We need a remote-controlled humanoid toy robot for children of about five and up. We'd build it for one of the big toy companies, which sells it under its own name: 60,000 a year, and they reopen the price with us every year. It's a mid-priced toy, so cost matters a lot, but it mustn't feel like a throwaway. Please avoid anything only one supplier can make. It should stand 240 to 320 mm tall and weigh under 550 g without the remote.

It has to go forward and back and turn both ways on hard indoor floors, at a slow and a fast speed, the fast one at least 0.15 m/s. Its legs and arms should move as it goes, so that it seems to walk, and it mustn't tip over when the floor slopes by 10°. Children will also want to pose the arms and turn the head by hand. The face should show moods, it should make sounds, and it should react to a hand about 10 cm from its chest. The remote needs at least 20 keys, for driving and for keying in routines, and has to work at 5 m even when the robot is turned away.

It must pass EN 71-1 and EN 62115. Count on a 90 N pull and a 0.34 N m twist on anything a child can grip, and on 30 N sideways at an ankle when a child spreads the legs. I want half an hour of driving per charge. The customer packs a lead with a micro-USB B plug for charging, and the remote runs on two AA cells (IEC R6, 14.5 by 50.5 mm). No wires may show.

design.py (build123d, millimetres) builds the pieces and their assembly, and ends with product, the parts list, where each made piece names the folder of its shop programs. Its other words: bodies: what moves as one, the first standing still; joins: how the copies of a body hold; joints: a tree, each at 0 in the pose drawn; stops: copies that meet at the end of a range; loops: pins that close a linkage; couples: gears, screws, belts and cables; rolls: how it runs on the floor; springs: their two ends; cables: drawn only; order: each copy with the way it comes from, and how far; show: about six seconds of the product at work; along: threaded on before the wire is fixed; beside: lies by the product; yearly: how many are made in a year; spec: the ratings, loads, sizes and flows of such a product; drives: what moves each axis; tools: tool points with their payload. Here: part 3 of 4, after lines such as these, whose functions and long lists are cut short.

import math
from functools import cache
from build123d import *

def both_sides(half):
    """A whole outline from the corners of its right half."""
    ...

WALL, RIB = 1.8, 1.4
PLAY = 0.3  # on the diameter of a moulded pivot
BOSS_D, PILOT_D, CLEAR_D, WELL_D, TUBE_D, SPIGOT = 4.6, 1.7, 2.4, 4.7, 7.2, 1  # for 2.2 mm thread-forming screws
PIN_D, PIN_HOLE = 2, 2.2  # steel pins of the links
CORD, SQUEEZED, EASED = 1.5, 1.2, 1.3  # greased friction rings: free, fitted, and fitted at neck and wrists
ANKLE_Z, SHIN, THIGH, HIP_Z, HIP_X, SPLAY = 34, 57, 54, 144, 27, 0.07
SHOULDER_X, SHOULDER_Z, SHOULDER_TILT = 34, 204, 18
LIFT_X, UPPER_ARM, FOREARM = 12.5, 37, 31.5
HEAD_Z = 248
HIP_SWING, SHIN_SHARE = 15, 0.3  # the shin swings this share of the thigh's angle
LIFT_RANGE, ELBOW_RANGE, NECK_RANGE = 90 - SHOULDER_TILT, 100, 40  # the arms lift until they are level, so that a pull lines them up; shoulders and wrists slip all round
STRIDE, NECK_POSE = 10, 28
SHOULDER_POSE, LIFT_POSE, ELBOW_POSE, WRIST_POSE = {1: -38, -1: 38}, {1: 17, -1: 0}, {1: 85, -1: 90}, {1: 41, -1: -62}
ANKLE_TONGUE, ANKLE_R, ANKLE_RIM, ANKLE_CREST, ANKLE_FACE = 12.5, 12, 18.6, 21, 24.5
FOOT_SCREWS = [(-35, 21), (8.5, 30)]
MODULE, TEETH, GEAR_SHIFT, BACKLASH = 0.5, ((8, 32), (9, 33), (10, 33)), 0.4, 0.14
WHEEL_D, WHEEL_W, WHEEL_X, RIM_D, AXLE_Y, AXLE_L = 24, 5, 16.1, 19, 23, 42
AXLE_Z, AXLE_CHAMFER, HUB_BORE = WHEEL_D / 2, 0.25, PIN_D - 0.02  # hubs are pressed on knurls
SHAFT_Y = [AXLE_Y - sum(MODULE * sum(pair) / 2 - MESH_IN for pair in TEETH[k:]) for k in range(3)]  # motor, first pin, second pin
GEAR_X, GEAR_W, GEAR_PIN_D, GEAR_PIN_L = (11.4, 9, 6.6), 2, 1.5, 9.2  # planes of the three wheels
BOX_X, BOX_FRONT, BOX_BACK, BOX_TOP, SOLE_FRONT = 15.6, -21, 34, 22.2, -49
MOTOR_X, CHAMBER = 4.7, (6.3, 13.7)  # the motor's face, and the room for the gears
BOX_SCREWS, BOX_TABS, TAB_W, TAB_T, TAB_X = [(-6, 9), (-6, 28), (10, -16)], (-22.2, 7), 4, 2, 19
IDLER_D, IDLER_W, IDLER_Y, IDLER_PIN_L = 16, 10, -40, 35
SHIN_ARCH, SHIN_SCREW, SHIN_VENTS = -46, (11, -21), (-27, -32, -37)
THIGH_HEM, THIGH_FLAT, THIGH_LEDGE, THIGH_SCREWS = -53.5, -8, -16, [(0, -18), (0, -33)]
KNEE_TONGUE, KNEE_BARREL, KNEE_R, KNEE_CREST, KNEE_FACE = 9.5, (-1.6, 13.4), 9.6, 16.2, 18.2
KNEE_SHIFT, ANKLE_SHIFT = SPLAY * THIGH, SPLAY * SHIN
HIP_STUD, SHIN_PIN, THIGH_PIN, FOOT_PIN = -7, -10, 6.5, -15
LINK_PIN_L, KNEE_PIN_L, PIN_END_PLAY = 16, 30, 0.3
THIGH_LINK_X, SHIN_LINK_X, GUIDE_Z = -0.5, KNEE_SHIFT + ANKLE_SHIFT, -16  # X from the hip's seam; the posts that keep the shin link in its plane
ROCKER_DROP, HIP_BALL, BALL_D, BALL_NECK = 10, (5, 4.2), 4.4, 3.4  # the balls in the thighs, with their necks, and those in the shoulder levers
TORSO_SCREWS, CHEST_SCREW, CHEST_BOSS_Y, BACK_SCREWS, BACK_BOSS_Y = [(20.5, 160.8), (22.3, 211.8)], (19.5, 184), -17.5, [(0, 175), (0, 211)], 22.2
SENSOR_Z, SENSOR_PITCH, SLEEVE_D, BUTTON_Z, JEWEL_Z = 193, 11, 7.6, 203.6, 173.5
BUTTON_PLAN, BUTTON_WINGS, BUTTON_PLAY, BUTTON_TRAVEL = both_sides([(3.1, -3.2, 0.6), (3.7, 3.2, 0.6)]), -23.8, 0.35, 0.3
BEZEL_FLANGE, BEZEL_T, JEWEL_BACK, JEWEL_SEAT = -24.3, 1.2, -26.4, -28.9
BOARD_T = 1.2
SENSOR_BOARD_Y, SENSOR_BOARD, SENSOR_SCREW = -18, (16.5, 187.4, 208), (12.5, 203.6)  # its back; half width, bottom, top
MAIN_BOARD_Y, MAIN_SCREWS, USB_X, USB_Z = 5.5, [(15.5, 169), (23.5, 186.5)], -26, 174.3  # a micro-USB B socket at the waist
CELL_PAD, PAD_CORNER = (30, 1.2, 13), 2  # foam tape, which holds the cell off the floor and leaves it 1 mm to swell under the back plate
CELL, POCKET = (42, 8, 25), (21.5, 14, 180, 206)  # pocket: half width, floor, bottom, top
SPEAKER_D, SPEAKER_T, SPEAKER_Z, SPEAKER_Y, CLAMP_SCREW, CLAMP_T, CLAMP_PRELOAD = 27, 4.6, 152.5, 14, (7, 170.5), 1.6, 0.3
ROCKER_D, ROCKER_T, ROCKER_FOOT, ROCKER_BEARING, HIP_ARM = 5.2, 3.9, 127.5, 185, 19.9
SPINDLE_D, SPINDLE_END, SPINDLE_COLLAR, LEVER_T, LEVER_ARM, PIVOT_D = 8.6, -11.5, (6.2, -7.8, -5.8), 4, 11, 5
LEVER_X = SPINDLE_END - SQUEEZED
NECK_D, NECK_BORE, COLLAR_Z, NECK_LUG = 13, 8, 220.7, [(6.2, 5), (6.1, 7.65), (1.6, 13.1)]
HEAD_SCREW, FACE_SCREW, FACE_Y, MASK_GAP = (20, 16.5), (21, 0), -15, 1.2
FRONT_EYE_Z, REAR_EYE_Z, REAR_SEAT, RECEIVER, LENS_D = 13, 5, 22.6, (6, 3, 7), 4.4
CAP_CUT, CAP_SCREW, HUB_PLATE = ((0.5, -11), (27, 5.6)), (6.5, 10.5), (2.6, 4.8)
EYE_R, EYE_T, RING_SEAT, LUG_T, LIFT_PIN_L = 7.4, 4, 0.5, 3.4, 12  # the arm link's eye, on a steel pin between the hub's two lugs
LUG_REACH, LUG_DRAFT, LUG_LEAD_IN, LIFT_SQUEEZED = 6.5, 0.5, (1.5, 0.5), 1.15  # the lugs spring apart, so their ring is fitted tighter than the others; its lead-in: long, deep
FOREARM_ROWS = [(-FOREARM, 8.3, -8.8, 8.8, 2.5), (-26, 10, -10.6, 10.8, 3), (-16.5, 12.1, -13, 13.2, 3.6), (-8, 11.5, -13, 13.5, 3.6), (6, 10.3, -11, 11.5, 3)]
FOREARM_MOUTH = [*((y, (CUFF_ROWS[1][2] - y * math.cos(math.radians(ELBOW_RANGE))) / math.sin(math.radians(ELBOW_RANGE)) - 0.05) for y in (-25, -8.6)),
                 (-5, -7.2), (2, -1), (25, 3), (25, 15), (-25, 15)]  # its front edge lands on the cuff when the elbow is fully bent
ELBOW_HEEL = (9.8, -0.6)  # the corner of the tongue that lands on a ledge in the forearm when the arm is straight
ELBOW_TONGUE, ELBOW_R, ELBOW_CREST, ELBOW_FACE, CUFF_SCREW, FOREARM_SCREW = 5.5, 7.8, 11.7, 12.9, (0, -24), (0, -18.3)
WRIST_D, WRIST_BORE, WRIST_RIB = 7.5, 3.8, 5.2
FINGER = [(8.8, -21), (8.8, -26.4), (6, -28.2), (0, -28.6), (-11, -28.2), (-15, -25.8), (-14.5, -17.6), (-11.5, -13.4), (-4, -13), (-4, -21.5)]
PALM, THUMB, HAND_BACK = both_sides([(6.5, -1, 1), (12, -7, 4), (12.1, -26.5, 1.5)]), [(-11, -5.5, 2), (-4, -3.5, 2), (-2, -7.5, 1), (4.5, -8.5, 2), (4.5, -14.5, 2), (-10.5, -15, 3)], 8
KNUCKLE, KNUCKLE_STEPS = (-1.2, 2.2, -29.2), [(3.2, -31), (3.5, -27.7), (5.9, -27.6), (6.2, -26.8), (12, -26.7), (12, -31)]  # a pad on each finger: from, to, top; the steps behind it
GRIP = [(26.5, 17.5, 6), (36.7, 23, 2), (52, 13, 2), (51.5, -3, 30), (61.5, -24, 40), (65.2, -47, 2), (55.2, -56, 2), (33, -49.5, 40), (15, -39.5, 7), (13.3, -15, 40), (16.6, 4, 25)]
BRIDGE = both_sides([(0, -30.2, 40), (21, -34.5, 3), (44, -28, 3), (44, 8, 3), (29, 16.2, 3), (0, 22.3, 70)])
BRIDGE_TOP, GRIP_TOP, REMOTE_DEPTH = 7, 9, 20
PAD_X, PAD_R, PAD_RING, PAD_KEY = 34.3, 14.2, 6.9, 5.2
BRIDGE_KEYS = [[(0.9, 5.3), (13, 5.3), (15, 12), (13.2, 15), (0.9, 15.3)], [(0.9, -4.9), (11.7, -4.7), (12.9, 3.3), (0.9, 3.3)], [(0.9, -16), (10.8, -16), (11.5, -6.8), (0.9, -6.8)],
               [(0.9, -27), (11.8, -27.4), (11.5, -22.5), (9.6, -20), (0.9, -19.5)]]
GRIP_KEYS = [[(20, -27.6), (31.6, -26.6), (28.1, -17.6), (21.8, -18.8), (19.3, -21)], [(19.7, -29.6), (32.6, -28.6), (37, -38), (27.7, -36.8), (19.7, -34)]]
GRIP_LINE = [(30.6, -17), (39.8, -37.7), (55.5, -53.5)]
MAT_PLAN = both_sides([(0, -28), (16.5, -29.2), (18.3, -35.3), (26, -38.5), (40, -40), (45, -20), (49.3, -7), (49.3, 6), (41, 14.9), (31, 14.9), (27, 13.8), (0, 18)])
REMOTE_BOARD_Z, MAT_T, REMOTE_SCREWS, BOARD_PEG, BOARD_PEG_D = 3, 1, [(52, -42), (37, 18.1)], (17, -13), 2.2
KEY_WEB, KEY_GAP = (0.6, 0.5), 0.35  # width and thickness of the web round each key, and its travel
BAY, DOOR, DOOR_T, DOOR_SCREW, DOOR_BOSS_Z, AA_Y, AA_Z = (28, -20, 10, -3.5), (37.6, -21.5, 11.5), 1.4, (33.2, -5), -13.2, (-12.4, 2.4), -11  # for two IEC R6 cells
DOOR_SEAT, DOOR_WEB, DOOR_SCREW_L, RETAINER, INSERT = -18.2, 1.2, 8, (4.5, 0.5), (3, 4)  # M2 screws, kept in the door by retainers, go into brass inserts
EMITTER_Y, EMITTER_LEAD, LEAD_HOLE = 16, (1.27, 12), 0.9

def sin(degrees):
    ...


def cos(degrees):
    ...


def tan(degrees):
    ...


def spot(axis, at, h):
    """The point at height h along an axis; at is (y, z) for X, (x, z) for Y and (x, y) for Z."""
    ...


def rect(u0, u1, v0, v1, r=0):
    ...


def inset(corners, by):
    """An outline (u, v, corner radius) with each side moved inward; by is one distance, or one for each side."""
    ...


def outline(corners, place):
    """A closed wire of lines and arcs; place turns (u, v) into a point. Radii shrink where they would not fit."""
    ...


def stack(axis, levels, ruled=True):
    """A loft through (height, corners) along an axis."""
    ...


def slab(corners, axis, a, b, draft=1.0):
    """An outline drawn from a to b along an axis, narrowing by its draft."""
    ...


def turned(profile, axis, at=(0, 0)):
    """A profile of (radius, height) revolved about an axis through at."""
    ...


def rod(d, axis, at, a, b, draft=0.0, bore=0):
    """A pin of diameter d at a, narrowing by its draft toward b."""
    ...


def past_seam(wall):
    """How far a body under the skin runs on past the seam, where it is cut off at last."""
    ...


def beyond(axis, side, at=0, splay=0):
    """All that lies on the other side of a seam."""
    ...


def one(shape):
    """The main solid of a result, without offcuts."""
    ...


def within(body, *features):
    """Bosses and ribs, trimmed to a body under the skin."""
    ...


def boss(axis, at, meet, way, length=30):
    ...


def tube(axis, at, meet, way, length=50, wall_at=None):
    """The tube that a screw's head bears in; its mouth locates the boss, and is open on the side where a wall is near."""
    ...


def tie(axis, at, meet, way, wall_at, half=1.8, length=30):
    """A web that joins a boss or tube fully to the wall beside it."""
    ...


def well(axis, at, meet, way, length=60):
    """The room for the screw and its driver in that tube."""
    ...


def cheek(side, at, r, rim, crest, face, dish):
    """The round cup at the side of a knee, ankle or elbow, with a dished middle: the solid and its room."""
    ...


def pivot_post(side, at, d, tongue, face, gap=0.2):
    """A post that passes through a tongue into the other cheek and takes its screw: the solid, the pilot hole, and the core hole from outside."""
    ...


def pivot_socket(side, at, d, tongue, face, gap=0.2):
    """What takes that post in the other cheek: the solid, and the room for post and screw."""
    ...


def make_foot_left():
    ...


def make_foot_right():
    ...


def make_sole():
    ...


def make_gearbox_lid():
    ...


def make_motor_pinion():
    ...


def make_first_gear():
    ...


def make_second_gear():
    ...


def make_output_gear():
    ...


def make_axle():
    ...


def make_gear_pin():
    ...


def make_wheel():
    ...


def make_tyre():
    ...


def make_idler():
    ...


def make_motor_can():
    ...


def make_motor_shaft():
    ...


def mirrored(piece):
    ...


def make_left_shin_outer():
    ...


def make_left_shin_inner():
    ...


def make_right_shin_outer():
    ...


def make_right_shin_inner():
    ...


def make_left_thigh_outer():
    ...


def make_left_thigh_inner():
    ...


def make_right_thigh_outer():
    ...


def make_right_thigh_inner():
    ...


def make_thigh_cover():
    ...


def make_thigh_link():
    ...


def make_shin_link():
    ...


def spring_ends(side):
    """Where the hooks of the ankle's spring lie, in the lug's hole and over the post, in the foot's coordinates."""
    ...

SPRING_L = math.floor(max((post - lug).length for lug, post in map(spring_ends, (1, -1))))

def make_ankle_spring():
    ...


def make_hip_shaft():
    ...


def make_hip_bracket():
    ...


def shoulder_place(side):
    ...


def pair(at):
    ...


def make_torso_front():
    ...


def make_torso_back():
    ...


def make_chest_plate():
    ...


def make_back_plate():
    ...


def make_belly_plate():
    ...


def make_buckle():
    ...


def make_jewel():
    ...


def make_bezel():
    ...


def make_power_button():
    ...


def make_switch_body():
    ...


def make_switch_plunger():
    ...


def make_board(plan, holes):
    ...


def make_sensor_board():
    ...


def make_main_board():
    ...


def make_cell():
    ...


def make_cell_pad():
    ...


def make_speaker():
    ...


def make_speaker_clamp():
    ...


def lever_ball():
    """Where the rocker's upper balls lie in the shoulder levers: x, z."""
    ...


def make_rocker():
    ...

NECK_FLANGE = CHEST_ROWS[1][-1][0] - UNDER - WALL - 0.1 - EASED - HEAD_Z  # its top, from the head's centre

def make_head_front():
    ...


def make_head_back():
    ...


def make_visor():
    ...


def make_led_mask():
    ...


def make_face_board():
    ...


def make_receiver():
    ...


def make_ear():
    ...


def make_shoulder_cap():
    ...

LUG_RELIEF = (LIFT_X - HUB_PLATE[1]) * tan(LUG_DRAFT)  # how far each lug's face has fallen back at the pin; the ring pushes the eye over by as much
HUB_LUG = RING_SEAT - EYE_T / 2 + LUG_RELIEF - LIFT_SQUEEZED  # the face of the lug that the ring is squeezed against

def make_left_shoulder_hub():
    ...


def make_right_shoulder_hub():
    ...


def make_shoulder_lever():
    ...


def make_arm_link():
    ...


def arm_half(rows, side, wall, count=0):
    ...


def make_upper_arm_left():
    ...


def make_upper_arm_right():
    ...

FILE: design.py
@cache
def forearm_skin(side, wall=0.0):
    return arm_half(FOREARM_ROWS, side, wall, 9)


def forearm_notches(side, out=16):
    return [slab(FOREARM_MOUTH, "X", -side * 2, side * out), rod(WRIST_D + PLAY, "Z", (0, 0), -FOREARM - 1, WRIST_RIB + 0.5 - FOREARM)]


def elbow_cheek(side):
    return cheek(side, (0, 0), ELBOW_R, ELBOW_TONGUE + 0.25, ELBOW_CREST, ELBOW_FACE, 5)


def make_forearm(side):
    with BuildPart() as arm:
        add(forearm_skin(side))
        add([forearm_skin(side, WALL), beyond("X", side), forearm_notches(side)[0]], mode=Mode.SUBTRACT)
        cup, hollow = elbow_cheek(side)
        add(cup)
        add(hollow, mode=Mode.SUBTRACT)
        pivot, *holes = pivot_post(side, (0, 0), PIVOT_D, ELBOW_TONGUE, ELBOW_FACE, SQUEEZED) if side > 0 else pivot_socket(side, (0, 0), PIVOT_D, ELBOW_TONGUE, ELBOW_FACE, 0.02)
        rib = slab(rect(-14, 14, WRIST_RIB - RIB - FOREARM, WRIST_RIB - FOREARM), "X", 0, side * 14, -0.6)
        ledge = [slab(rect(y, 14, ELBOW_HEEL[1] - low, ELBOW_HEEL[1] - high), "X", side * x, side * 14, -0.6) for x, y, low, high in ((0, ELBOW_R + 0.5, 2, 0), (ELBOW_TONGUE + 0.6, ELBOW_R - 0.8, 1.8, 0.2))]
        add([pivot, *within(forearm_skin(side, WALL / 2), rib, *ledge, (boss if side > 0 else tube)("X", FOREARM_SCREW, 0, 1))])
        add([*holes, forearm_notches(side)[1], *([well("X", FOREARM_SCREW, 0, 1)] if side < 0 else [])], mode=Mode.SUBTRACT)
    return arm.part


def make_forearm_left():
    return make_forearm(1)


def make_forearm_right():
    return make_forearm(-1)


def fist_room(grow=0.0):
    """The hollow under the hand cover, which reaches on into thumb and fingers."""
    palm = inset(both_sides([(5.6, -2.6, 1), (9.5, -7.8, 2), (9.5, -24.6, 1)]), -grow)
    return [slab(palm, "X", HAND_BACK + 2, -4.6 - grow), slab(inset(rect(-9, 9, -24.3, -17.2, 1), -grow), "X", 0, -11.2 - grow),
            slab(inset([(-8.8, -8, 0.6), (-5.4, -6.2, 0.6), (-3.2, -9.6, 0.6), (2.6, -10.3, 0.6), (2.6, -12.8, 0.6), (-8.6, -13.2, 0.6)], -grow), "X", 0, -10.3 - grow)]


@cache
def make_left_fist():
    head, r = WRIST_RIB + EASED, WRIST_D / 2
    grooves = [(y + dy, inset(FINGER, depth)) for y, shorter in ((-9, 0.3), (-3, 0), (3, 0.1), (9, 0.5)) for dy, depth in ((-3, 1.1 + shorter), (-2.2, shorter), (2.2, shorter))] + [(12, inset(FINGER, 1.7))]
    with BuildPart() as fist:
        add(stack("Y", grooves))
        add(stack("X", [(-16, rect(-11.3, 11.3, -32, 0)), (0, rect(-11.9, 11.9, -32, 0)), (13, rect(-11.4, 11.4, -32, 0))]), mode=Mode.INTERSECT)
        add([stack("X", [(-6.6, inset(PALM, 1.3)), (-5, inset(PALM, 0.2)), (0, PALM), (HAND_BACK, inset(PALM, 0.3))]), stack("X", [(-3, inset(THUMB, 0.35)), (-11.2, inset(THUMB, 0.6)), (-12.3, inset(THUMB, 1.4))])])
        add(turned([(0, -2.3), (r + 2.1, -2.3), (r + 1.9, -0.05), (r, -0.02), (r, head), (r + 1.8, head + 0.03), (r + 1.8, head + 1.6), (0, head + 1.6)], "Z"))
        back, front, top = KNUCKLE
        add([slab(rect(back, front, y - 2.5, y + 2.5), "Z", top + 2, top, 8) for y in (-8.8, -3, 3, 8.8)])
        joints = [slab(rect(-13, 13, -22.2, -21.4), "X", -14.2, -17, -10), *(slab(rect(y - 0.35, y + 0.35, -13.4, -7), "X", -11.9, -13, -10) for y in (-2.5, 0.8))]  # across the fingers and the thumb
        add([slab(KNUCKLE_STEPS, "Y", -13, 13, 0), *joints], mode=Mode.SUBTRACT)
        add([*fist_room(), rod(WRIST_BORE, "Z", (0, 0), head + 2, -1, 1)], mode=Mode.SUBTRACT)
        add(slab(inset(HAND_COVER, -0.15), "X", HAND_BACK, HAND_BACK + 2, 0), mode=Mode.SUBTRACT)
    return fist.part


def make_right_fist():
    return mirrored(make_left_fist())


HAND_COVER = both_sides([(6.3, -1.4, 1), (11, -7.2, 4), (10.5, -25.6, 2)])


def make_hand_cover():
    spigot = both_sides([(5.45, -2.8, 1), (9.35, -7.9, 2), (9.35, -24.45, 1)])
    with BuildPart() as cover:
        add(stack("X", [(HAND_BACK, HAND_COVER), (HAND_BACK + 1.2, inset(HAND_COVER, 0.1)), (HAND_BACK + 3.2, both_sides([(5.5, -2.6, 1), (9.4, -8, 4), (8.8, -20.5, 4)])),
                        (HAND_BACK + 4.4, both_sides([(4, -5, 1), (6.5, -9, 3), (6, -17.5, 3)]))]))
        add(slab(spigot, "X", HAND_BACK + 0.5, HAND_BACK - 2.5))
        add(stack("X", [(HAND_BACK - 3, inset(spigot, 1.1)), (HAND_BACK - 0.3, inset(spigot, 1.2)), (HAND_BACK + 2.4, both_sides([(3.6, -5.6, 0.5), (6, -9.4, 1), (5.6, -17.2, 1)]))]), mode=Mode.SUBTRACT)
    return cover.part


# ---------------------------------------------------------------- remote

@cache
def remote_skin(side, wall=0.0):
    """Side 1 is the top, -1 the underside: a bridge between two grips, with rounded edges."""
    def body(plan, height, edge):
        levels = [(-past_seam(wall) - edge / 10, wall), (height - edge - wall / 3, 0.3 + wall), (height - 0.3 * edge - 0.75 * wall, 0.3 + 0.3 * edge + 0.75 * wall), (height - wall, 0.3 + edge + wall / 3)]
        return stack("Z", [(side * h, inset(plan, by)) for h, by in levels])
    grip = body(GRIP, *((GRIP_TOP, 2.4) if side > 0 else (REMOTE_DEPTH - 1, 4.4)))
    skin = one(body(BRIDGE, *((BRIDGE_TOP, 1.6) if side > 0 else (REMOTE_DEPTH, 3))).fuse(grip, grip.mirror(Plane.YZ)))
    if side > 0:
        return skin
    half, front, back, roof = BAY
    door = slab(inset(rect(-DOOR[0], *DOOR, 2), -wall * 0.8), "Z", DOOR_T - REMOTE_DEPTH + wall * 0.8, -REMOTE_DEPTH - 1, -1)
    return one(skin.cut(door, slab(inset(rect(-half, half, front, back, 0.5), -wall * 0.8), "Z", roof + wall * 0.8, -REMOTE_DEPTH - 2, -0.6)))


def key_faces():
    """The 22 keys' outlines, each with the height of its top."""
    keys = []
    for s in (1, -1):
        with BuildSketch() as pad:
            with Locations((s * PAD_X, 0)):
                Circle(PAD_R)
                Circle(PAD_RING, mode=Mode.SUBTRACT)
                for angle in (45, -45):
                    Rectangle(3 * PAD_R, 1.8, angle, mode=Mode.SUBTRACT)
                Circle(PAD_KEY)
        keys += [(face, GRIP_TOP + 1.8) for face in pad.faces()]
        keys += [(Face(outline([(s * x, y, 0.8) for x, y in plan], Vector)), top + 1.8) for plans, top in ((BRIDGE_KEYS, BRIDGE_TOP), (GRIP_KEYS, GRIP_TOP)) for plan in plans]
    return keys


def key_prism(face, grow, a, b):
    return Solid.extrude(Face(face.outer_wire().offset_2d(grow, Kind.INTERSECTION) if grow else face.outer_wire()).translate((0, 0, a)), (0, 0, b - a))


def emitter_bore():
    return rod(5.15, "Y", (0, 0), EMITTER_Y + 2, 25)


def make_remote_top():
    with BuildPart() as top:
        add(remote_skin(1))
        add([remote_skin(1, WALL), beyond("Z", 1), emitter_bore()], mode=Mode.SUBTRACT)
        add(within(remote_skin(1, WALL / 2), *(boss("Z", at, 0, 1) for screw in REMOTE_SCREWS for at in pair(screw)), *(tie("Z", at, 0, 1, (0, 1)) for at in pair(REMOTE_SCREWS[1]))))
        # Two tubes squeeze the mat round its pegs, and so hold the board on its posts
        add(within(remote_skin(1, WALL / 2), *(rod(BOSS_D, "Z", at, REMOTE_BOARD_Z + BOARD_T + MAT_T - 0.2, GRIP_TOP, -1, BOARD_PEG_D + 0.4) for at in pair(BOARD_PEG))))
        add([key_prism(face, 0.25, height - 1.8 - WALL - 1, height) for face, height in key_faces()], mode=Mode.SUBTRACT)
        (x0, y0), (x1, y1), (x2, y2) = GRIP_LINE
        add([slab([(s * x, y, r) for x, y, r in ((x0 + 0.9, y0, 0), (x1 + 0.9, y1 + 0.4, 40), (x2 + 0.7, y2 + 0.7, 0), (x2, y2, 0), (x1, y1, 41), (x0, y0 - 0.4, 0))], "Z", GRIP_TOP - 0.5, GRIP_TOP + 1, 0)
             for s in (1, -1)], mode=Mode.SUBTRACT)
    return top.part


def make_remote_bottom():
    half, front, back, roof = BAY
    screws, seat = [at for screw in REMOTE_SCREWS for at in pair(screw)], DOOR_T - REMOTE_DEPTH
    r, tip = BOARD_PEG_D / 2, REMOTE_BOARD_Z + BOARD_T + MAT_T - 0.1
    peg = [(0, REMOTE_BOARD_Z), (r, REMOTE_BOARD_Z), (r, tip - 0.3), (r - 0.3, tip), (0, tip)]
    with BuildPart() as bottom:
        add(remote_skin(-1))
        add([remote_skin(-1, WALL), beyond("Z", -1), emitter_bore()], mode=Mode.SUBTRACT)
        add(within(remote_skin(-1, WALL / 2), *(tube("Z", at, 0, 1, wall_at=(0, 1) if at[1] > 0 else None) for at in screws)))
        # Posts under the board, two of them with pegs that locate the board and grip the mat, and sunk bosses for the inserts of the door's screws
        add([turned([(1.7, REMOTE_BOARD_Z), (2.6, REMOTE_BOARD_Z), (2.85, root), (1.45, root)], "Z", at) for post, root in (((PAD_X, 4), seat + 0.5), ((28, -29), seat + 0.2)) for at in pair(post)])
        add([rod(3.6, "Z", at, REMOTE_BOARD_Z, roof + 0.7, -1) for at in (*pair(BOARD_PEG), (0, 5), (0, -19))] + [turned(peg, "Z", at) for at in pair(BOARD_PEG)])
        add(within(remote_skin(-1, WALL / 2), *(rod(d, "Z", at, DOOR_BOSS_Z + h, -REMOTE_DEPTH, -1) for at in pair(DOOR_SCREW) for d, h in ((TUBE_D + 0.8, INSERT[1] + 2.4), (TUBE_D + 3, RIB)))))
        # Ribs that make the slots which the contacts are pressed into
        middle = sum(AA_Y) / 2
        add([slab(rect(s * (half - 1.3) - 0.55, s * (half - 1.3) + 0.55, *span), "Z", roof + 0.7, AA_Z + 1, 0.6) for s in (1, -1) for span in ((front - 0.7, front + 2.8), (middle - 2.6, middle + 2.6), (back - 2.8, back + 0.7))])
        add([*(well("Z", at, 0, 1) for at in screws), *(cut for at in pair(DOOR_SCREW) for cut in (rod(INSERT[0], "Z", at, DOOR_BOSS_Z, DOOR_BOSS_Z + INSERT[1] + 1), rod(TUBE_D + 0.4, "Z", at, DOOR_BOSS_Z, -REMOTE_DEPTH, -1))),
             *(slab(rect(half - 1.1, half + 0.1, y - 1.7, y + 1.7), "Z", roof - 0.5, roof + 3, 0) for y in AA_Y)], mode=Mode.SUBTRACT)
    return bottom.part


def make_battery_door():
    with BuildPart() as door:
        with BuildSketch(Plane.XY.offset(-REMOTE_DEPTH)):
            with Locations((0, (DOOR[1] + DOOR[2]) / 2)):
                RectangleRounded(2 * DOOR[0] - 0.4, DOOR[2] - DOOR[1] - 0.4, 1.9)
        extrude(amount=DOOR_T)
        add([rod(TUBE_D, "Z", at, DOOR_BOSS_Z, DOOR_T - REMOTE_DEPTH, -1) for at in pair(DOOR_SCREW)])
        # Behind each screw's seat its retainer has room to follow until the thread is out of the insert
        add([cut for at in pair(DOOR_SCREW) for cut in (well("Z", at, DOOR_SEAT + WALL, 1), rod(RETAINER[0] + 0.5, "Z", at, DOOR_SEAT + DOOR_WEB, DOOR_BOSS_Z, -1))], mode=Mode.SUBTRACT)
        add([slab(rect(s * (BAY[0] - 0.9) - 0.6, s * (BAY[0] - 0.9) + 0.6, BAY[1] + 2, BAY[2] - 2), "Z", DOOR_T - REMOTE_DEPTH, AA_Z - 5.6) for s in (1, -1)])
    return door.part


def make_keymat():
    base = REMOTE_BOARD_Z + BOARD_T
    with BuildPart() as mat:
        with BuildSketch(Plane.XY.offset(base)):
            Polygon(*MAT_PLAN, align=None)
            with Locations(*pair(BOARD_PEG)):
                Circle(BOARD_PEG_D / 2 - 0.1, mode=Mode.SUBTRACT)
        extrude(amount=MAT_T, dir=(0, 0, 1))
        keys = key_faces()
        add([key_prism(face, 0, base + MAT_T, height) for face, height in keys])
        # Each key hangs in a thin web, and is hollow round a post whose tip, printed with carbon ink, closes the board's contact
        inside_rim = slab(inset(MAT_PLAN, 0.6), "Z", base - 2, base + 2, 0)
        add(within(inside_rim, *(key_prism(face, KEY_WEB[0], base - 1, base + MAT_T - KEY_WEB[1]) for face, _ in keys)), mode=Mode.SUBTRACT)
        add([key_prism(face, -1, base - 1, height - 2) for face, height in keys], mode=Mode.SUBTRACT)
        add([rod(2.6, "Z", (face.center().X, face.center().Y), base + KEY_GAP, height - 1.5) for face, height in keys])
    return mat.part


REMOTE_HOLES = [(*at, BOARD_PEG_D + 0.2) for at in pair(BOARD_PEG)]


def make_remote_board():
    return make_board(MAT_PLAN, REMOTE_HOLES + [(*at, LEAD_HOLE) for at in pair(EMITTER_LEAD)])


def make_emitter():
    x, y = EMITTER_LEAD
    with BuildPart() as led:
        with BuildSketch(Plane.XY) as section:
            Polygon((0, EMITTER_Y), (2.9, EMITTER_Y), (2.9, EMITTER_Y + 1), (2.5, EMITTER_Y + 1), (2.5, EMITTER_Y + 8.6), (0, EMITTER_Y + 8.6), align=None)
            fillet(section.vertices().group_by(Axis.Y)[-1].sort_by(Axis.X)[-1], 2.4)
        revolve(axis=Axis.Y)
        for s in (1, -1):
            add([slab(rect(s * x - 0.25, s * x + 0.25, y - 0.25, EMITTER_Y + 0.5), "Z", -0.25, 0.25, 0), rod(0.8, "Z", (s * x, y), -0.3, REMOTE_BOARD_Z + BOARD_T - 0.05)])
    return led.part


AA_L, AA_PLUS, CONTACT_T = 50.3, 26.2, 0.8  # a cell's length, and how far out its plus end lies, and a contact over its barbs


def make_contact(poles):
    """A battery contact along X at the bay's wall: a dimple for plus, a conical spring for minus, and a solder tag if it is single."""
    wall = BAY[0] + 0.02 - CONTACT_T
    with BuildPart() as contact:
        ys, margin = [y for y, _ in poles], 5.6 if len(poles) == 1 else 7.4
        add(slab(rect(min(ys) - margin, max(ys) + margin, AA_Z - 5.5, BAY[3] - 0.1, 1), "X", wall, wall + CONTACT_T, 0))
        for y, plus in poles:
            add(rod(5, "X", (y, AA_Z), wall, AA_PLUS, 30) if plus else turned([(3.2, wall), (3.8, wall), (2.4, AA_L - AA_PLUS), (1.8, AA_L - AA_PLUS)], "X", (y, AA_Z)))
        if len(poles) == 1:
            add(slab(rect(ys[0] - 1.4, ys[0] + 1.4, BAY[3] - 1, 0.5), "X", wall, wall + CONTACT_T, 0))
    return contact.part


def make_aa_cell():
    with BuildPart() as cell:
        add(turned([(0, 0), (6.75, 0), (7.15, 0.5), (7.15, 48.6), (6.75, 49.1), (2.55, 49.1), (2.55, AA_L), (0, AA_L)], "Z"))
    return cell.part


# ---------------------------------------------------------------- standard parts

def make_screw(length):
    with BuildPart() as screw:
        add(turned([(0, -length), (0.2, -length), (1.1, 1.76 - length), (1.1, 0), (2.1, 0), (2.1, 1.06), (1.4, 1.83), (0, 1.83)], "Z"))
        with Locations((0, 0, 1.83)):
            Box(2.2, 0.5, 2, mode=Mode.SUBTRACT)
            Box(0.5, 2.2, 2, mode=Mode.SUBTRACT)
    return screw.part

def make_door_screw():
    with BuildPart() as screw:
        add(turned([(0, -DOOR_SCREW_L), (0.75, -DOOR_SCREW_L), (1, 0.25 - DOOR_SCREW_L), (1, 0), (2, 0), (2, 0.72), (1.2, 1.6), (0, 1.6)], "Z"))
        with Locations((0, 0, 1.6)):
            Box(2, 0.45, 2, mode=Mode.SUBTRACT)
            Box(0.45, 2, 2, mode=Mode.SUBTRACT)
    return screw.part


def make_m2_collar(d, length):
    """An insert or a retainer."""
    with BuildPart() as collar:
        add(rod(d, "Z", (0, 0), 0, -length, 0, 2))
    return collar.part


def make_pin(d, length):
    with BuildPart() as pin:
        Cylinder(d / 2, length, align=(Align.CENTER, Align.CENTER, Align.MIN))
        chamfer(pin.edges().filter_by(GeomType.CIRCLE), d / 10)
    return pin.part


def make_ring(bore):
    with BuildPart() as ring:
        Torus((bore + CORD) / 2, CORD / 2)
    return ring.part


WASHER_T = 0.8


def make_washer():
    with BuildPart() as washer:
        add(rod(8, "Z", (0, 0), 0, WASHER_T, 0, 2.7))
    return washer.part


# ---------------------------------------------------------------- where everything stands

SIDES = {1: "left", -1: "right"}
TORSO_AT = Pos(0, 0, ANKLE_Z + SHIN * cos(SHIN_SHARE * STRIDE) + THIGH * cos(STRIDE) - HIP_Z)
HEAD_AT = TORSO_AT * Pos(0, 0, HEAD_Z) * Rot(0, 0, NECK_POSE)
REMOTE_AT = Pos(87.5, 290, 167.5) * Rot(0, 0, 7) * Rot(0, -13, 0) * Rot(96, 0, 0)


def rocker_angle(stride):
    return math.degrees(math.asin(ROCKER_DROP * tan(stride) / HIP_ARM))


def swing_angle(stride):
    reach, angle = lever_ball()[0], rocker_angle(stride)
    return math.degrees(math.atan2(reach * sin(angle), LEVER_ARM + reach * (1 - cos(angle)) * sin(SHOULDER_TILT)))


ROCKER_AT = TORSO_AT * Rot(0, 0, rocker_angle(STRIDE))
HIP_AT = {s: TORSO_AT * Pos(s * HIP_X, 0, HIP_Z) for s in SIDES}
THIGH_AT = {s: HIP_AT[s] * Rot(s * STRIDE, 0, 0) for s in SIDES}
SHIN_AT = {s: THIGH_AT[s] * Pos(s * KNEE_SHIFT, 0, -THIGH) * Rot(-s * (1 - SHIN_SHARE) * STRIDE, 0, 0) for s in SIDES}
FOOT_AT = {s: Pos((SHIN_AT[s] * Pos(s * ANKLE_SHIFT, 0, -SHIN)).position - Vector(0, 0, ANKLE_Z)) for s in SIDES}
LEVER_AT = {s: TORSO_AT * shoulder_place(s) * Rot(-s * swing_angle(STRIDE), 0, 0) for s in SIDES}
HUB_AT = {s: TORSO_AT * shoulder_place(s) * Rot(SHOULDER_POSE[s], 0, 0) for s in SIDES}
UPPER_AT = {s: HUB_AT[s] * Pos(s * LIFT_X, 0, 0) * Rot(0, -s * LIFT_POSE[s], 0) for s in SIDES}
FOREARM_AT = {s: UPPER_AT[s] * Pos(0, 0, -UPPER_ARM) * Rot(-ELBOW_POSE[s], 0, 0) for s in SIDES}
FIST_AT = {s: FOREARM_AT[s] * Pos(0, 0, -FOREARM) * Rot(0, 0, WRIST_POSE[s]) for s in SIDES}
FACING = {1: Rot(0, 0, 0), -1: Rot(0, 0, 180)}


def point(frame, x=0, y=0, z=0):
    return list((frame * Pos(x, y, z)).position)


def way(frame, x=0, y=0, z=0):
    return list((frame * Pos(x, y, z)).position - frame.position)


def along(frame, axis, at, h, sense=1):
    """The place of a round part whose +Z points along an axis of a frame."""
    return frame * Plane(spot(axis, at, h), z_dir=spot(axis, (0, 0), sense)).location


def link_place(top, bottom):
    return Pos(top) * Rot(math.degrees(math.atan2(bottom[1] - top[1], top[2] - bottom[2])), 0, 0)


LINK_PINS = {s: (point(HIP_AT[s], s * THIGH_LINK_X, HIP_STUD), point(SHIN_AT[s], s * (THIGH_LINK_X - KNEE_SHIFT), SHIN_PIN),
                 point(THIGH_AT[s], s * SHIN_LINK_X, THIGH_PIN, -THIGH), point(FOOT_AT[s], 0, FOOT_PIN, ANKLE_Z)) for s in SIDES}
SPRING_AT = {s: [FOOT_AT[s].position + end for end in spring_ends(s)] for s in SIDES}

# Screws: what each one closes, and its place
LONG_SCREWS = [("torso", along(TORSO_AT, "Y", at, WALL)) for screw in TORSO_SCREWS for at in pair(screw)]
LONG_SCREWS += [("head", along(HEAD_AT, "Y", (x, k * z), WALL)) for x, z in pair(HEAD_SCREW) for k in (1, -1)]
LONG_SCREWS += [("face", along(HEAD_AT, "Y", at, FACE_Y + BOARD_T)) for at in pair(FACE_SCREW)]
LONG_SCREWS += [("remote", along(REMOTE_AT, "Z", at, -WALL, -1)) for screw in REMOTE_SCREWS for at in pair(screw)]
SHORT_SCREWS = [("chest plate", along(TORSO_AT, "Y", at, CHEST_BOSS_Y + RIB)) for at in pair(CHEST_SCREW)]
SHORT_SCREWS += [("back plate", along(TORSO_AT, "Y", at, BACK_BOSS_Y + WALL)) for at in BACK_SCREWS]
SHORT_SCREWS += [("sensor board", along(TORSO_AT, "Y", at, SENSOR_BOARD_Y)) for at in pair(SENSOR_SCREW)]
SHORT_SCREWS += [("main board", along(TORSO_AT, "Y", at, MAIN_BOARD_Y - BOARD_T, -1)) for screw in MAIN_SCREWS for at in pair(screw)]
SHORT_SCREWS += [("speaker", along(TORSO_AT, "Y", at, SPEAKER_Y - SPEAKER_T - CLAMP_T, -1)) for at in pair(CLAMP_SCREW)]
for s, name in SIDES.items():
    seat = 0.2 + SPIGOT + WALL
    LONG_SCREWS += [(f"{name} foot", along(FOOT_AT[s], "X", at, -WALL, -1)) for at in FOOT_SCREWS]
    LONG_SCREWS += [(f"{name} shin", along(SHIN_AT[s], "X", at, s * x, s)) for at, x in ((SHIN_SCREW, WALL - SPLAY * SHIN_SCREW[1]), ((0, -SHIN), ANKLE_SHIFT + ANKLE_TONGUE + seat))]
    LONG_SCREWS += [(f"{name} thigh", along(THIGH_AT[s], "X", at, s * x, s)) for at, x in (*((at, WALL - SPLAY * at[1]) for at in THIGH_SCREWS), ((0, -THIGH), KNEE_SHIFT + KNEE_TONGUE + seat))]
    LONG_SCREWS += [(f"{name} upper arm", along(UPPER_AT[s], "X", CUFF_SCREW, -WALL, -1))]
    LONG_SCREWS += [(f"{name} forearm", along(FOREARM_AT[s], "X", at, x, -1)) for at, x in ((FOREARM_SCREW, -WALL), ((0, 0), -ELBOW_TONGUE - seat))]
    LONG_SCREWS += [(f"{name} cap", along(HUB_AT[s], "X", at, s * (HUB_PLATE[0] + 0.05), -s)) for at in pair(CAP_SCREW)]
    SHORT_SCREWS += [(f"{name} gearbox", along(FOOT_AT[s], "Z", at, BOX_TOP)) for at in BOX_SCREWS]
    SHORT_SCREWS += [(f"{name} lever", along(HUB_AT[s], "X", (0, 0), s * (LEVER_X - LEVER_T - WASHER_T), -s))]


def screws(*closing):
    return [f"{piece}-{k}" for piece, places in (("Shell screw", LONG_SCREWS), ("Short screw", SHORT_SCREWS)) for k, (what, _) in enumerate(places, 1) if what in closing]


if __name__ == "__main__":
    foot_left, foot_right, sole, lid, can, shaft = make_foot_left(), make_foot_right(), make_sole(), make_gearbox_lid(), make_motor_can(), make_motor_shaft()
    motor_pinion, first_gear, second_gear, output_gear = make_motor_pinion(), make_first_gear(), make_second_gear(), make_output_gear()
    axle, wheel, tyre, idler, cover, bracket = make_axle(), make_wheel(), make_tyre(), make_idler(), make_thigh_cover(), make_hip_bracket()
    thigh_link, shin_link, ear, cap, lever, arm_link, hand_cover = make_thigh_link(), make_shin_link(), make_ear(), make_shoulder_cap(), make_shoulder_lever(), make_arm_link(), make_hand_cover()
    upper_left, upper_right, forearm_left, forearm_right = make_upper_arm_left(), make_upper_arm_right(), make_forearm_left(), make_forearm_right()
    long_screw, short_screw, washer, ring, wrist_ring, aa = make_screw(8), make_screw(6.5), make_washer(), make_ring(PIVOT_D), make_ring(WRIST_D), make_aa_cell()
    gear_pin, idler_pin, link_pin, knee_pin = make_gear_pin(), make_pin(PIN_D, IDLER_PIN_L), make_pin(PIN_D, LINK_PIN_L), make_pin(PIN_D, KNEE_PIN_L)
    spring, lift_pin, door_screw, retainer, insert = make_ankle_spring(), make_pin(PIVOT_D, LIFT_PIN_L), make_door_screw(), make_m2_collar(*RETAINER), make_m2_collar(*INSERT)
    upright, switch_at = Rot(90, 0, 0), along(TORSO_AT, "Y", (0, BUTTON_Z), SENSOR_BOARD_Y - BOARD_T, -1)
    assembly = Compound(children=[
        TORSO_AT * make_torso_back(),  # Torso back-1
        TORSO_AT * make_torso_front(),  # Torso front-1
        TORSO_AT * make_chest_plate(),  # Chest plate-1
        TORSO_AT * make_back_plate(),  # Back plate-1
        TORSO_AT * make_belly_plate(),  # Belly plate-1
        TORSO_AT * make_buckle(),  # Buckle-1
        TORSO_AT * Pos(0, JEWEL_SEAT, JEWEL_Z) * make_jewel(),  # Jewel-1
        TORSO_AT * Pos(0, 0, SENSOR_Z) * make_bezel(),  # Sensor bezel-1
        TORSO_AT * Pos(0, 0, BUTTON_Z) * make_power_button(),  # Power button-1
        switch_at * make_switch_body(),  # Power switch-1
        switch_at * make_switch_plunger(),  # Switch plunger-1
        TORSO_AT * Pos(0, SENSOR_BOARD_Y, 0) * upright * make_sensor_board(),  # Sensor board-1
        TORSO_AT * Pos(0, MAIN_BOARD_Y, 0) * upright * make_main_board(),  # Main board-1
        TORSO_AT * Pos(0, POCKET[1] + CELL_PAD[1] + CELL[1] / 2, (POCKET[2] + POCKET[3]) / 2) * make_cell(),  # Cell-1
        TORSO_AT * Pos(0, POCKET[1] + CELL_PAD[1], (POCKET[2] + POCKET[3]) / 2) * upright * make_cell_pad(),  # Cell pad-1
        TORSO_AT * Pos(0, SPEAKER_Y, SPEAKER_Z) * make_speaker(),  # Speaker-1
        TORSO_AT * Pos(0, SPEAKER_Y - SPEAKER_T, SPEAKER_Z) * make_speaker_clamp(),  # Speaker clamp-1
        ROCKER_AT * make_rocker(),  # Rocker-1
        HEAD_AT * make_head_front(),  # Head front-1
        HEAD_AT * make_head_back(),  # Head back-1
        HEAD_AT * make_visor(),  # Visor-1
        HEAD_AT * make_led_mask(),  # LED mask-1
        HEAD_AT * Pos(0, FACE_Y + BOARD_T, 0) * upright * make_face_board(),  # Face board-1
        HEAD_AT * Pos(0, REAR_SEAT, REAR_EYE_Z) * make_receiver(),  # Rear receiver-1
        *[HEAD_AT * FACING[s] * ear for s in SIDES],  # Ear
        HEAD_AT * Pos(0, 0, NECK_FLANGE + EASED / 2) * make_ring(NECK_D),  # Neck ring-1
        *[LEVER_AT[s] * FACING[s] * lever for s in SIDES],  # Shoulder lever
        HUB_AT[1] * make_left_shoulder_hub(),  # Left shoulder hub-1
        HUB_AT[-1] * make_right_shoulder_hub(),  # Right shoulder hub-1
        *[HUB_AT[s] * FACING[s] * cap for s in SIDES],  # Shoulder cap
        *[along(HUB_AT[s], "X", (0, 0), s * (LEVER_X + SQUEEZED / 2)) * ring for s in SIDES],  # Friction ring
        *[along(HUB_AT[s], "Y", (s * LIFT_X, 0), HUB_LUG + (LIFT_SQUEEZED - LUG_RELIEF) / 2) * ring for s in SIDES],  # Friction ring
        *[along(FOREARM_AT[s], "X", (0, 0), ELBOW_TONGUE + SQUEEZED / 2) * ring for s in SIDES],  # Friction ring
        *[FIST_AT[s] * Pos(0, 0, WRIST_RIB + EASED / 2) * wrist_ring for s in SIDES],  # Wrist ring
        *[along(HUB_AT[s], "X", (0, 0), s * (LEVER_X - LEVER_T), -s) * washer for s in SIDES],  # Washer
        *[along(HUB_AT[s], "Y", (s * LIFT_X, 0), -LIFT_PIN_L / 2) * lift_pin for s in SIDES],  # Lift pin
        *[UPPER_AT[s] * FACING[s] * arm_link for s in SIDES],  # Arm link
        *[UPPER_AT[s] * upper_left for s in SIDES],  # Upper arm left half
        *[UPPER_AT[s] * upper_right for s in SIDES],  # Upper arm right half
        *[FOREARM_AT[s] * forearm_left for s in SIDES],  # Forearm left half
        *[FOREARM_AT[s] * forearm_right for s in SIDES],  # Forearm right half
        FIST_AT[1] * make_left_fist(),  # Left fist-1
        FIST_AT[-1] * make_right_fist(),  # Right fist-1
        *[FIST_AT[s] * FACING[s] * hand_cover for s in SIDES],  # Hand cover
        *[HIP_AT[s] * Rot(0, 90 - 90 * s, 0) * bracket for s in SIDES],  # Hip bracket
        along(TORSO_AT, "X", (0, HIP_Z), 0) * make_hip_shaft(),  # Hip shaft-1
        THIGH_AT[1] * make_left_thigh_outer(),  # Left thigh outer-1
        THIGH_AT[1] * make_left_thigh_inner(),  # Left thigh inner-1
        THIGH_AT[-1] * make_right_thigh_outer(),  # Right thigh outer-1
        THIGH_AT[-1] * make_right_thigh_inner(),  # Right thigh inner-1
        *[THIGH_AT[s] * FACING[s] * cover for s in SIDES],  # Thigh cover
        SHIN_AT[1] * make_left_shin_outer(),  # Left shin outer-1
        SHIN_AT[1] * make_left_shin_inner(),  # Left shin inner-1
        SHIN_AT[-1] * make_right_shin_outer(),  # Right shin outer-1
        SHIN_AT[-1] * make_right_shin_inner(),  # Right shin inner-1
        *[link_place(*LINK_PINS[s][:2]) * thigh_link for s in SIDES],  # Thigh link
        *[link_place(*LINK_PINS[s][2:]) * shin_link for s in SIDES],  # Shin link
        *[Plane((lug + post) / 2, x_dir=(1, 0, 0), z_dir=post - lug).offset(-SPRING_L / 2).location * spring for lug, post in SPRING_AT.values()],  # Ankle spring
        *[along(SHIN_AT[s], "X", (SHIN_PIN, 0), -LINK_PIN_L / 2) * link_pin for s in SIDES],  # Link pin
        *[along(FOOT_AT[s], "X", (FOOT_PIN, ANKLE_Z), -LINK_PIN_L / 2) * link_pin for s in SIDES],  # Link pin
        *[along(THIGH_AT[s], "X", (THIGH_PIN, -THIGH), s * KNEE_SHIFT - KNEE_PIN_L / 2) * knee_pin for s in SIDES],  # Knee pin
        *[FOOT_AT[s] * foot_left for s in SIDES],  # Foot left half
        *[FOOT_AT[s] * foot_right for s in SIDES],  # Foot right half
        *[FOOT_AT[s] * sole for s in SIDES],  # Sole
        *[FOOT_AT[s] * lid for s in SIDES],  # Gearbox lid
        *[FOOT_AT[s] * Pos(MOTOR_X, SHAFT_Y[0], AXLE_Z) * can for s in SIDES],  # Motor
        *[FOOT_AT[s] * Pos(MOTOR_X, SHAFT_Y[0], AXLE_Z) * shaft for s in SIDES],  # Motor shaft
        *[FOOT_AT[s] * Pos(0, SHAFT_Y[0], AXLE_Z) * motor_pinion for s in SIDES],  # Motor pinion
        *[FOOT_AT[s] * Pos(0, SHAFT_Y[1], AXLE_Z) * first_gear for s in SIDES],  # First gear
        *[FOOT_AT[s] * Pos(0, SHAFT_Y[2], AXLE_Z) * second_gear for s in SIDES],  # Second gear
        *[FOOT_AT[s] * Pos(0, AXLE_Y, AXLE_Z) * output_gear for s in SIDES],  # Output gear
        *[along(FOOT_AT[s], "X", (y, AXLE_Z), (sum(CHAMBER) - GEAR_PIN_L) / 2) * gear_pin for y in SHAFT_Y[1:] for s in SIDES],  # Gear pin
        *[along(FOOT_AT[s], "X", (AXLE_Y, AXLE_Z), 0) * axle for s in SIDES],  # Axle
        *[along(FOOT_AT[s], "X", (AXLE_Y, AXLE_Z), k * WHEEL_X, k) * wheel for k in (1, -1) for s in SIDES],  # Wheel
        *[along(FOOT_AT[s], "X", (AXLE_Y, AXLE_Z), k * WHEEL_X, k) * tyre for k in (1, -1) for s in SIDES],  # Tyre
        *[along(FOOT_AT[s], "X", (IDLER_Y, IDLER_D / 2), 0) * idler for s in SIDES],  # Idler
        *[along(FOOT_AT[s], "X", (IDLER_Y, IDLER_D / 2), -IDLER_PIN_L / 2) * idler_pin for s in SIDES],  # Idler pin
        REMOTE_AT * make_remote_bottom(),  # Remote bottom-1
        REMOTE_AT * make_remote_top(),  # Remote top-1
        REMOTE_AT * make_keymat(),  # Keymat-1
        REMOTE_AT * Pos(0, 0, REMOTE_BOARD_Z) * make_remote_board(),  # Remote board-1
        REMOTE_AT * make_emitter(),  # Emitter-1
        REMOTE_AT * make_battery_door(),  # Battery door-1
        *[along(REMOTE_AT, "Z", at, DOOR_SEAT, -1) * door_screw for at in pair(DOOR_SCREW)],  # Door screw
        *[along(REMOTE_AT, "Z", at, DOOR_BOSS_Z - RETAINER[1] - 0.1, -1) * retainer for at in pair(DOOR_SCREW)],  # Retainer
        *[along(REMOTE_AT, "Z", at, DOOR_BOSS_Z, -1) * insert for at in pair(DOOR_SCREW)],  # Insert
        REMOTE_AT * make_contact([(AA_Y[0], True)]),  # Plus contact-1
        REMOTE_AT * make_contact([(AA_Y[1], False)]),  # Minus contact-1
        REMOTE_AT * Pos(0, sum(AA_Y), 0) * FACING[-1] * make_contact([(AA_Y[0], True), (AA_Y[1], False)]),  # Bridge contact-1
        *[along(REMOTE_AT, "X", (y, AA_Z), k * (AA_PLUS - AA_L), k) * aa for y, k in zip(AA_Y, (1, -1))],  # AA cell
        *[place * long_screw for _, place in LONG_SCREWS],  # Shell screw
        *[place * short_screw for _, place in SHORT_SCREWS],  # Short screw
    ])


# ---------------------------------------------------------------- the product

RED, GREY, SILVER, BLACK, WHITE = "#e3181c plastic", "#4b4d50 plastic", "#b4bac4 plastic", "#1b1b1c plastic", "#ecebe4 plastic"
MADE = {("ABS", RED): ["Torso back", "Torso front", "Head front", "Head back", "Shoulder cap", "Upper arm left half", "Upper arm right half", "Forearm left half", "Forearm right half", "Hand cover",
                       "Left thigh outer", "Left thigh inner", "Right thigh outer", "Right thigh inner", "Left shin outer", "Left shin inner", "Right shin outer", "Right shin inner",
                       "Foot left half", "Foot right half", "Remote bottom", "Remote top", "Battery door"],
        ("ABS", GREY): ["Chest plate", "Back plate"],
        ("ABS", SILVER): ["Belly plate", "Buckle", "Jewel", "Power button", "Ear"],
        ("ABS", BLACK): ["Sensor bezel", "LED mask", "Arm link", "Left fist", "Right fist", "Thigh cover", "Sole", "Gearbox lid", "Wheel", "Speaker clamp"],
        ("PC", "#0c1420 smoke-tinted clear plastic"): ["Visor"],
        ("acetal (POM)", WHITE): ["Rocker", "Hip bracket", "Motor pinion", "Second gear"],
        ("acetal (POM)", BLACK): ["Left shoulder hub", "Right shoulder hub", "Idler"],
        ("PA6", WHITE): ["First gear", "Output gear", "Shoulder lever"],
        ("TPE", "black rubber"): ["Tyre"],
        ("silicone", "#38393b plastic"): ["Keymat"],
        ("foam", "dark grey foam"): ["Cell pad"],
        ("cold-heading steel C10C", "nickel"): ["Axle", "Gear pin"],
        ("bolt steel 23MnB4", "nickel"): ["Hip shaft"],
        ("steel DC01", "blackened steel"): ["Thigh link", "Shin link"],
        ("spring steel", "zinc steel"): ["Ankle spring"],
        ("FR4", "green"): ["Main board", "Remote board"], ("FR4", "black"): ["Sensor board", "Face board"]}
MOTOR, SWITCH = "130-size brushed DC motor 3 to 4.5 V, 1.1 A stall, 12000 rpm free, with knurled shaft and 100 nF capacitor", "tactile push switch 6 x 6 x 3.5, 12 V 50 mA"
BOUGHT = {"Shell screw": {"bought": "TAPPING 2.2x8"}, "Short screw": {"bought": "TAPPING 2.2x6.5"},
          "Washer": {"bought": "large washer DIN 9021 M2.5", "material": "steel", "finish": "zinc steel"},
          "Friction ring": {"bought": "ORING 5x1.5"}, "Wrist ring": {"bought": "ORING 7.5x1.5"}, "Neck ring": {"bought": "ORING 13x1.5"},
          "Link pin": {"bought": "ISO2338 2x16"}, "Knee pin": {"bought": "ISO2338 2x30"}, "Idler pin": {"bought": "ISO2338 2x35"}, "Lift pin": {"bought": "ISO2338 5x12"},
          "Door screw": {"bought": "ISO7045 M2x8"}, "Insert": {"bought": "INSERT M2x4"},
          "Retainer": {"bought": "retaining washer for captive M2 screws, 4.5 x 0.5, which grips the thread", "material": "steel", "finish": "zinc steel",
                       "threads": [{"male": False, "d": 2, "pitch": 0.4, "from": [0, 0, 0], "to": [0, 0, -RETAINER[1]]}]},
          "Rear receiver": {"bought": "infrared receiver 38 kHz, 2.7 to 5.5 V 1 mA, with lead and plug", "material": "epoxy", "finish": "black plastic", "grams": 0.4},
          "Motor": {"bought": MOTOR, "material": "steel", "finish": "zinc steel", "grams": 16}, "Motor shaft": {"bought": MOTOR, "material": "steel", "finish": "steel", "grams": 0.8},
          "Power switch": {"bought": SWITCH, "material": "PA6", "finish": "black plastic", "grams": 0.2}, "Switch plunger": {"bought": SWITCH, "material": "PA6", "finish": "black plastic", "grams": 0.05},
          "Cell": {"bought": "lithium polymer cell 802540, 3.7 V 600 mAh 10C, with protection board, thermistor and plug", "material": "aluminium", "finish": "aluminium", "grams": 16},
          "Speaker": {"bought": "mylar speaker 27 mm, 8 ohm 0.5 W", "material": "steel", "finish": "zinc steel", "grams": 5},
          "Emitter": {"bought": "infrared LED 5 mm, 940 nm, 1.3 V 20 mA, with formed leads", "material": "epoxy", "finish": "#b9c2cc plastic", "grams": 0.3},
          "Plus contact": {"bought": "AA battery contact, plus plate with solder tag", "material": "steel", "finish": "nickel", "grams": 0.5},
          "Minus contact": {"bought": "AA battery contact, minus spring with solder tag", "material": "steel", "finish": "nickel", "grams": 0.7},
          "Bridge contact": {"bought": "AA battery contact, double, plate and spring", "material": "steel", "finish": "nickel", "grams": 1.2},
          "AA cell": {"bought": "CELL AA"}}
pieces = {name: {"folder": name.lower().replace(" ", "_"), "material": material, "finish": finish} for (material, finish), names in MADE.items() for name in names} | BOUGHT
pieces["Speaker clamp"]["flexible"] = True  # a leaf, bent against the speaker's magnet


def hinge(name, on, moves, at, axis, limits=None, pose=0, **more):
    return {"name": name, "type": "hinge", "on": on, "moves": moves, "at": at, "axis": axis, **({"range": sorted(round(end - pose, 2) for end in limits)} if limits else {}), **more}


def put(copies, source=None, travel=30, **more):
    return {"put": [copies] if isinstance(copies, str) else copies, **({"from": source, "travel": travel} if source else {}), **more}


def group(name, *steps):
    return {"group": name, "steps": list(steps)}


def rolled_in(copies, foot, stage):
    """A gear is lowered into its seats, and for the last millimetre rolls on the pinion before it."""
    pitch_point = point(foot, 0, SHAFT_Y[stage] + MODULE * (TEETH[stage][0] / 2 + GEAR_SHIFT), AXLE_Z)
    return put(copies, turn={"at": pitch_point, "axis": X, "angle": 7}, path=[[0, 0.9, 0.5], [0, 0.4, 1.5], [0, 0, 25]])


def swung_in(copies, side, angle=40):
    """An arm's lever is hooked on the rocker's ball, and its spindle then swings about the ball into its bearings."""
    ball, down = point(ROCKER_AT, side * lever_ball()[0], 0, lever_ball()[1]), way(LEVER_AT[side] * Rot(-angle, 0, 0), z=-6)
    return put(copies, turn={"at": ball, "axis": way(HUB_AT[side], 1), "angle": -angle}, path=[down, [0, -60, 0]])


X, Y, Z = [1, 0, 0], [0, 1, 0], [0, 0, 1]
FRONT, DOWN = [0, -1, 0], [0, 0, -1]
bodies = {"torso": [], "head": ["Head front-1", "Head back-1", "Visor-1", "LED mask-1", "Face board-1", "Rear receiver-1", "Ear-1", "Ear-2", "Neck ring-1", *screws("head", "face")],
          "rocker": ["Rocker-1"], "button": ["Power button-1", "Switch plunger-1"]}
PRESSED_IN = ["Plus contact-1", "Minus contact-1", "Bridge contact-1", "Keymat-1"]  # the contacts have barbs; the mat is stretched over its pegs
joins = [["Belly plate-1", "Torso front-1", "glue"], ["Buckle-1", "Torso front-1", "glue"], ["Jewel-1", "Chest plate-1", "glue"], ["Cell pad-1", "Cell-1", "glue"], ["Cell pad-1", "Torso back-1", "glue"],
         ["Rear receiver-1", "Head back-1", "glue"], *([f"Insert-{k}", "Remote bottom-1", "press"] for k in (1, 2)),
         ["Power switch-1", "Sensor board-1", "solder"], ["Emitter-1", "Remote board-1", "solder"], *([copy, "Remote bottom-1", "press"] for copy in PRESSED_IN)]
joints = [hinge("neck", "torso", "head", point(TORSO_AT, z=COLLAR_Z - 2), Z, (-NECK_RANGE, NECK_RANGE), NECK_POSE, holds_by=["Neck ring-1", "Torso back-1"]),
          # The switch's dome pushes the button back, and only the button, not the plunger, has the free play before 0
          {"name": "power button", "type": "slide", "on": "torso", "moves": "button", "at": point(TORSO_AT, 0, -26, BUTTON_Z), "axis": Y, "range": [-BUTTON_PLAY, BUTTON_TRAVEL], "holds_by": "hand"}]
stops = [{"joint": "neck", "at": end - NECK_POSE, "between": ["Head back-1", "Torso back-1"]} for end in (-NECK_RANGE, NECK_RANGE)]
stops += [{"joint": "power button", "at": -BUTTON_PLAY, "between": ["Power button-1", "Torso front-1"]}, {"joint": "power button", "at": BUTTON_TRAVEL, "between": ["Switch plunger-1", "Power switch-1"]}]
loops, couples, drives, springs, limbs = [], [], [], [], []
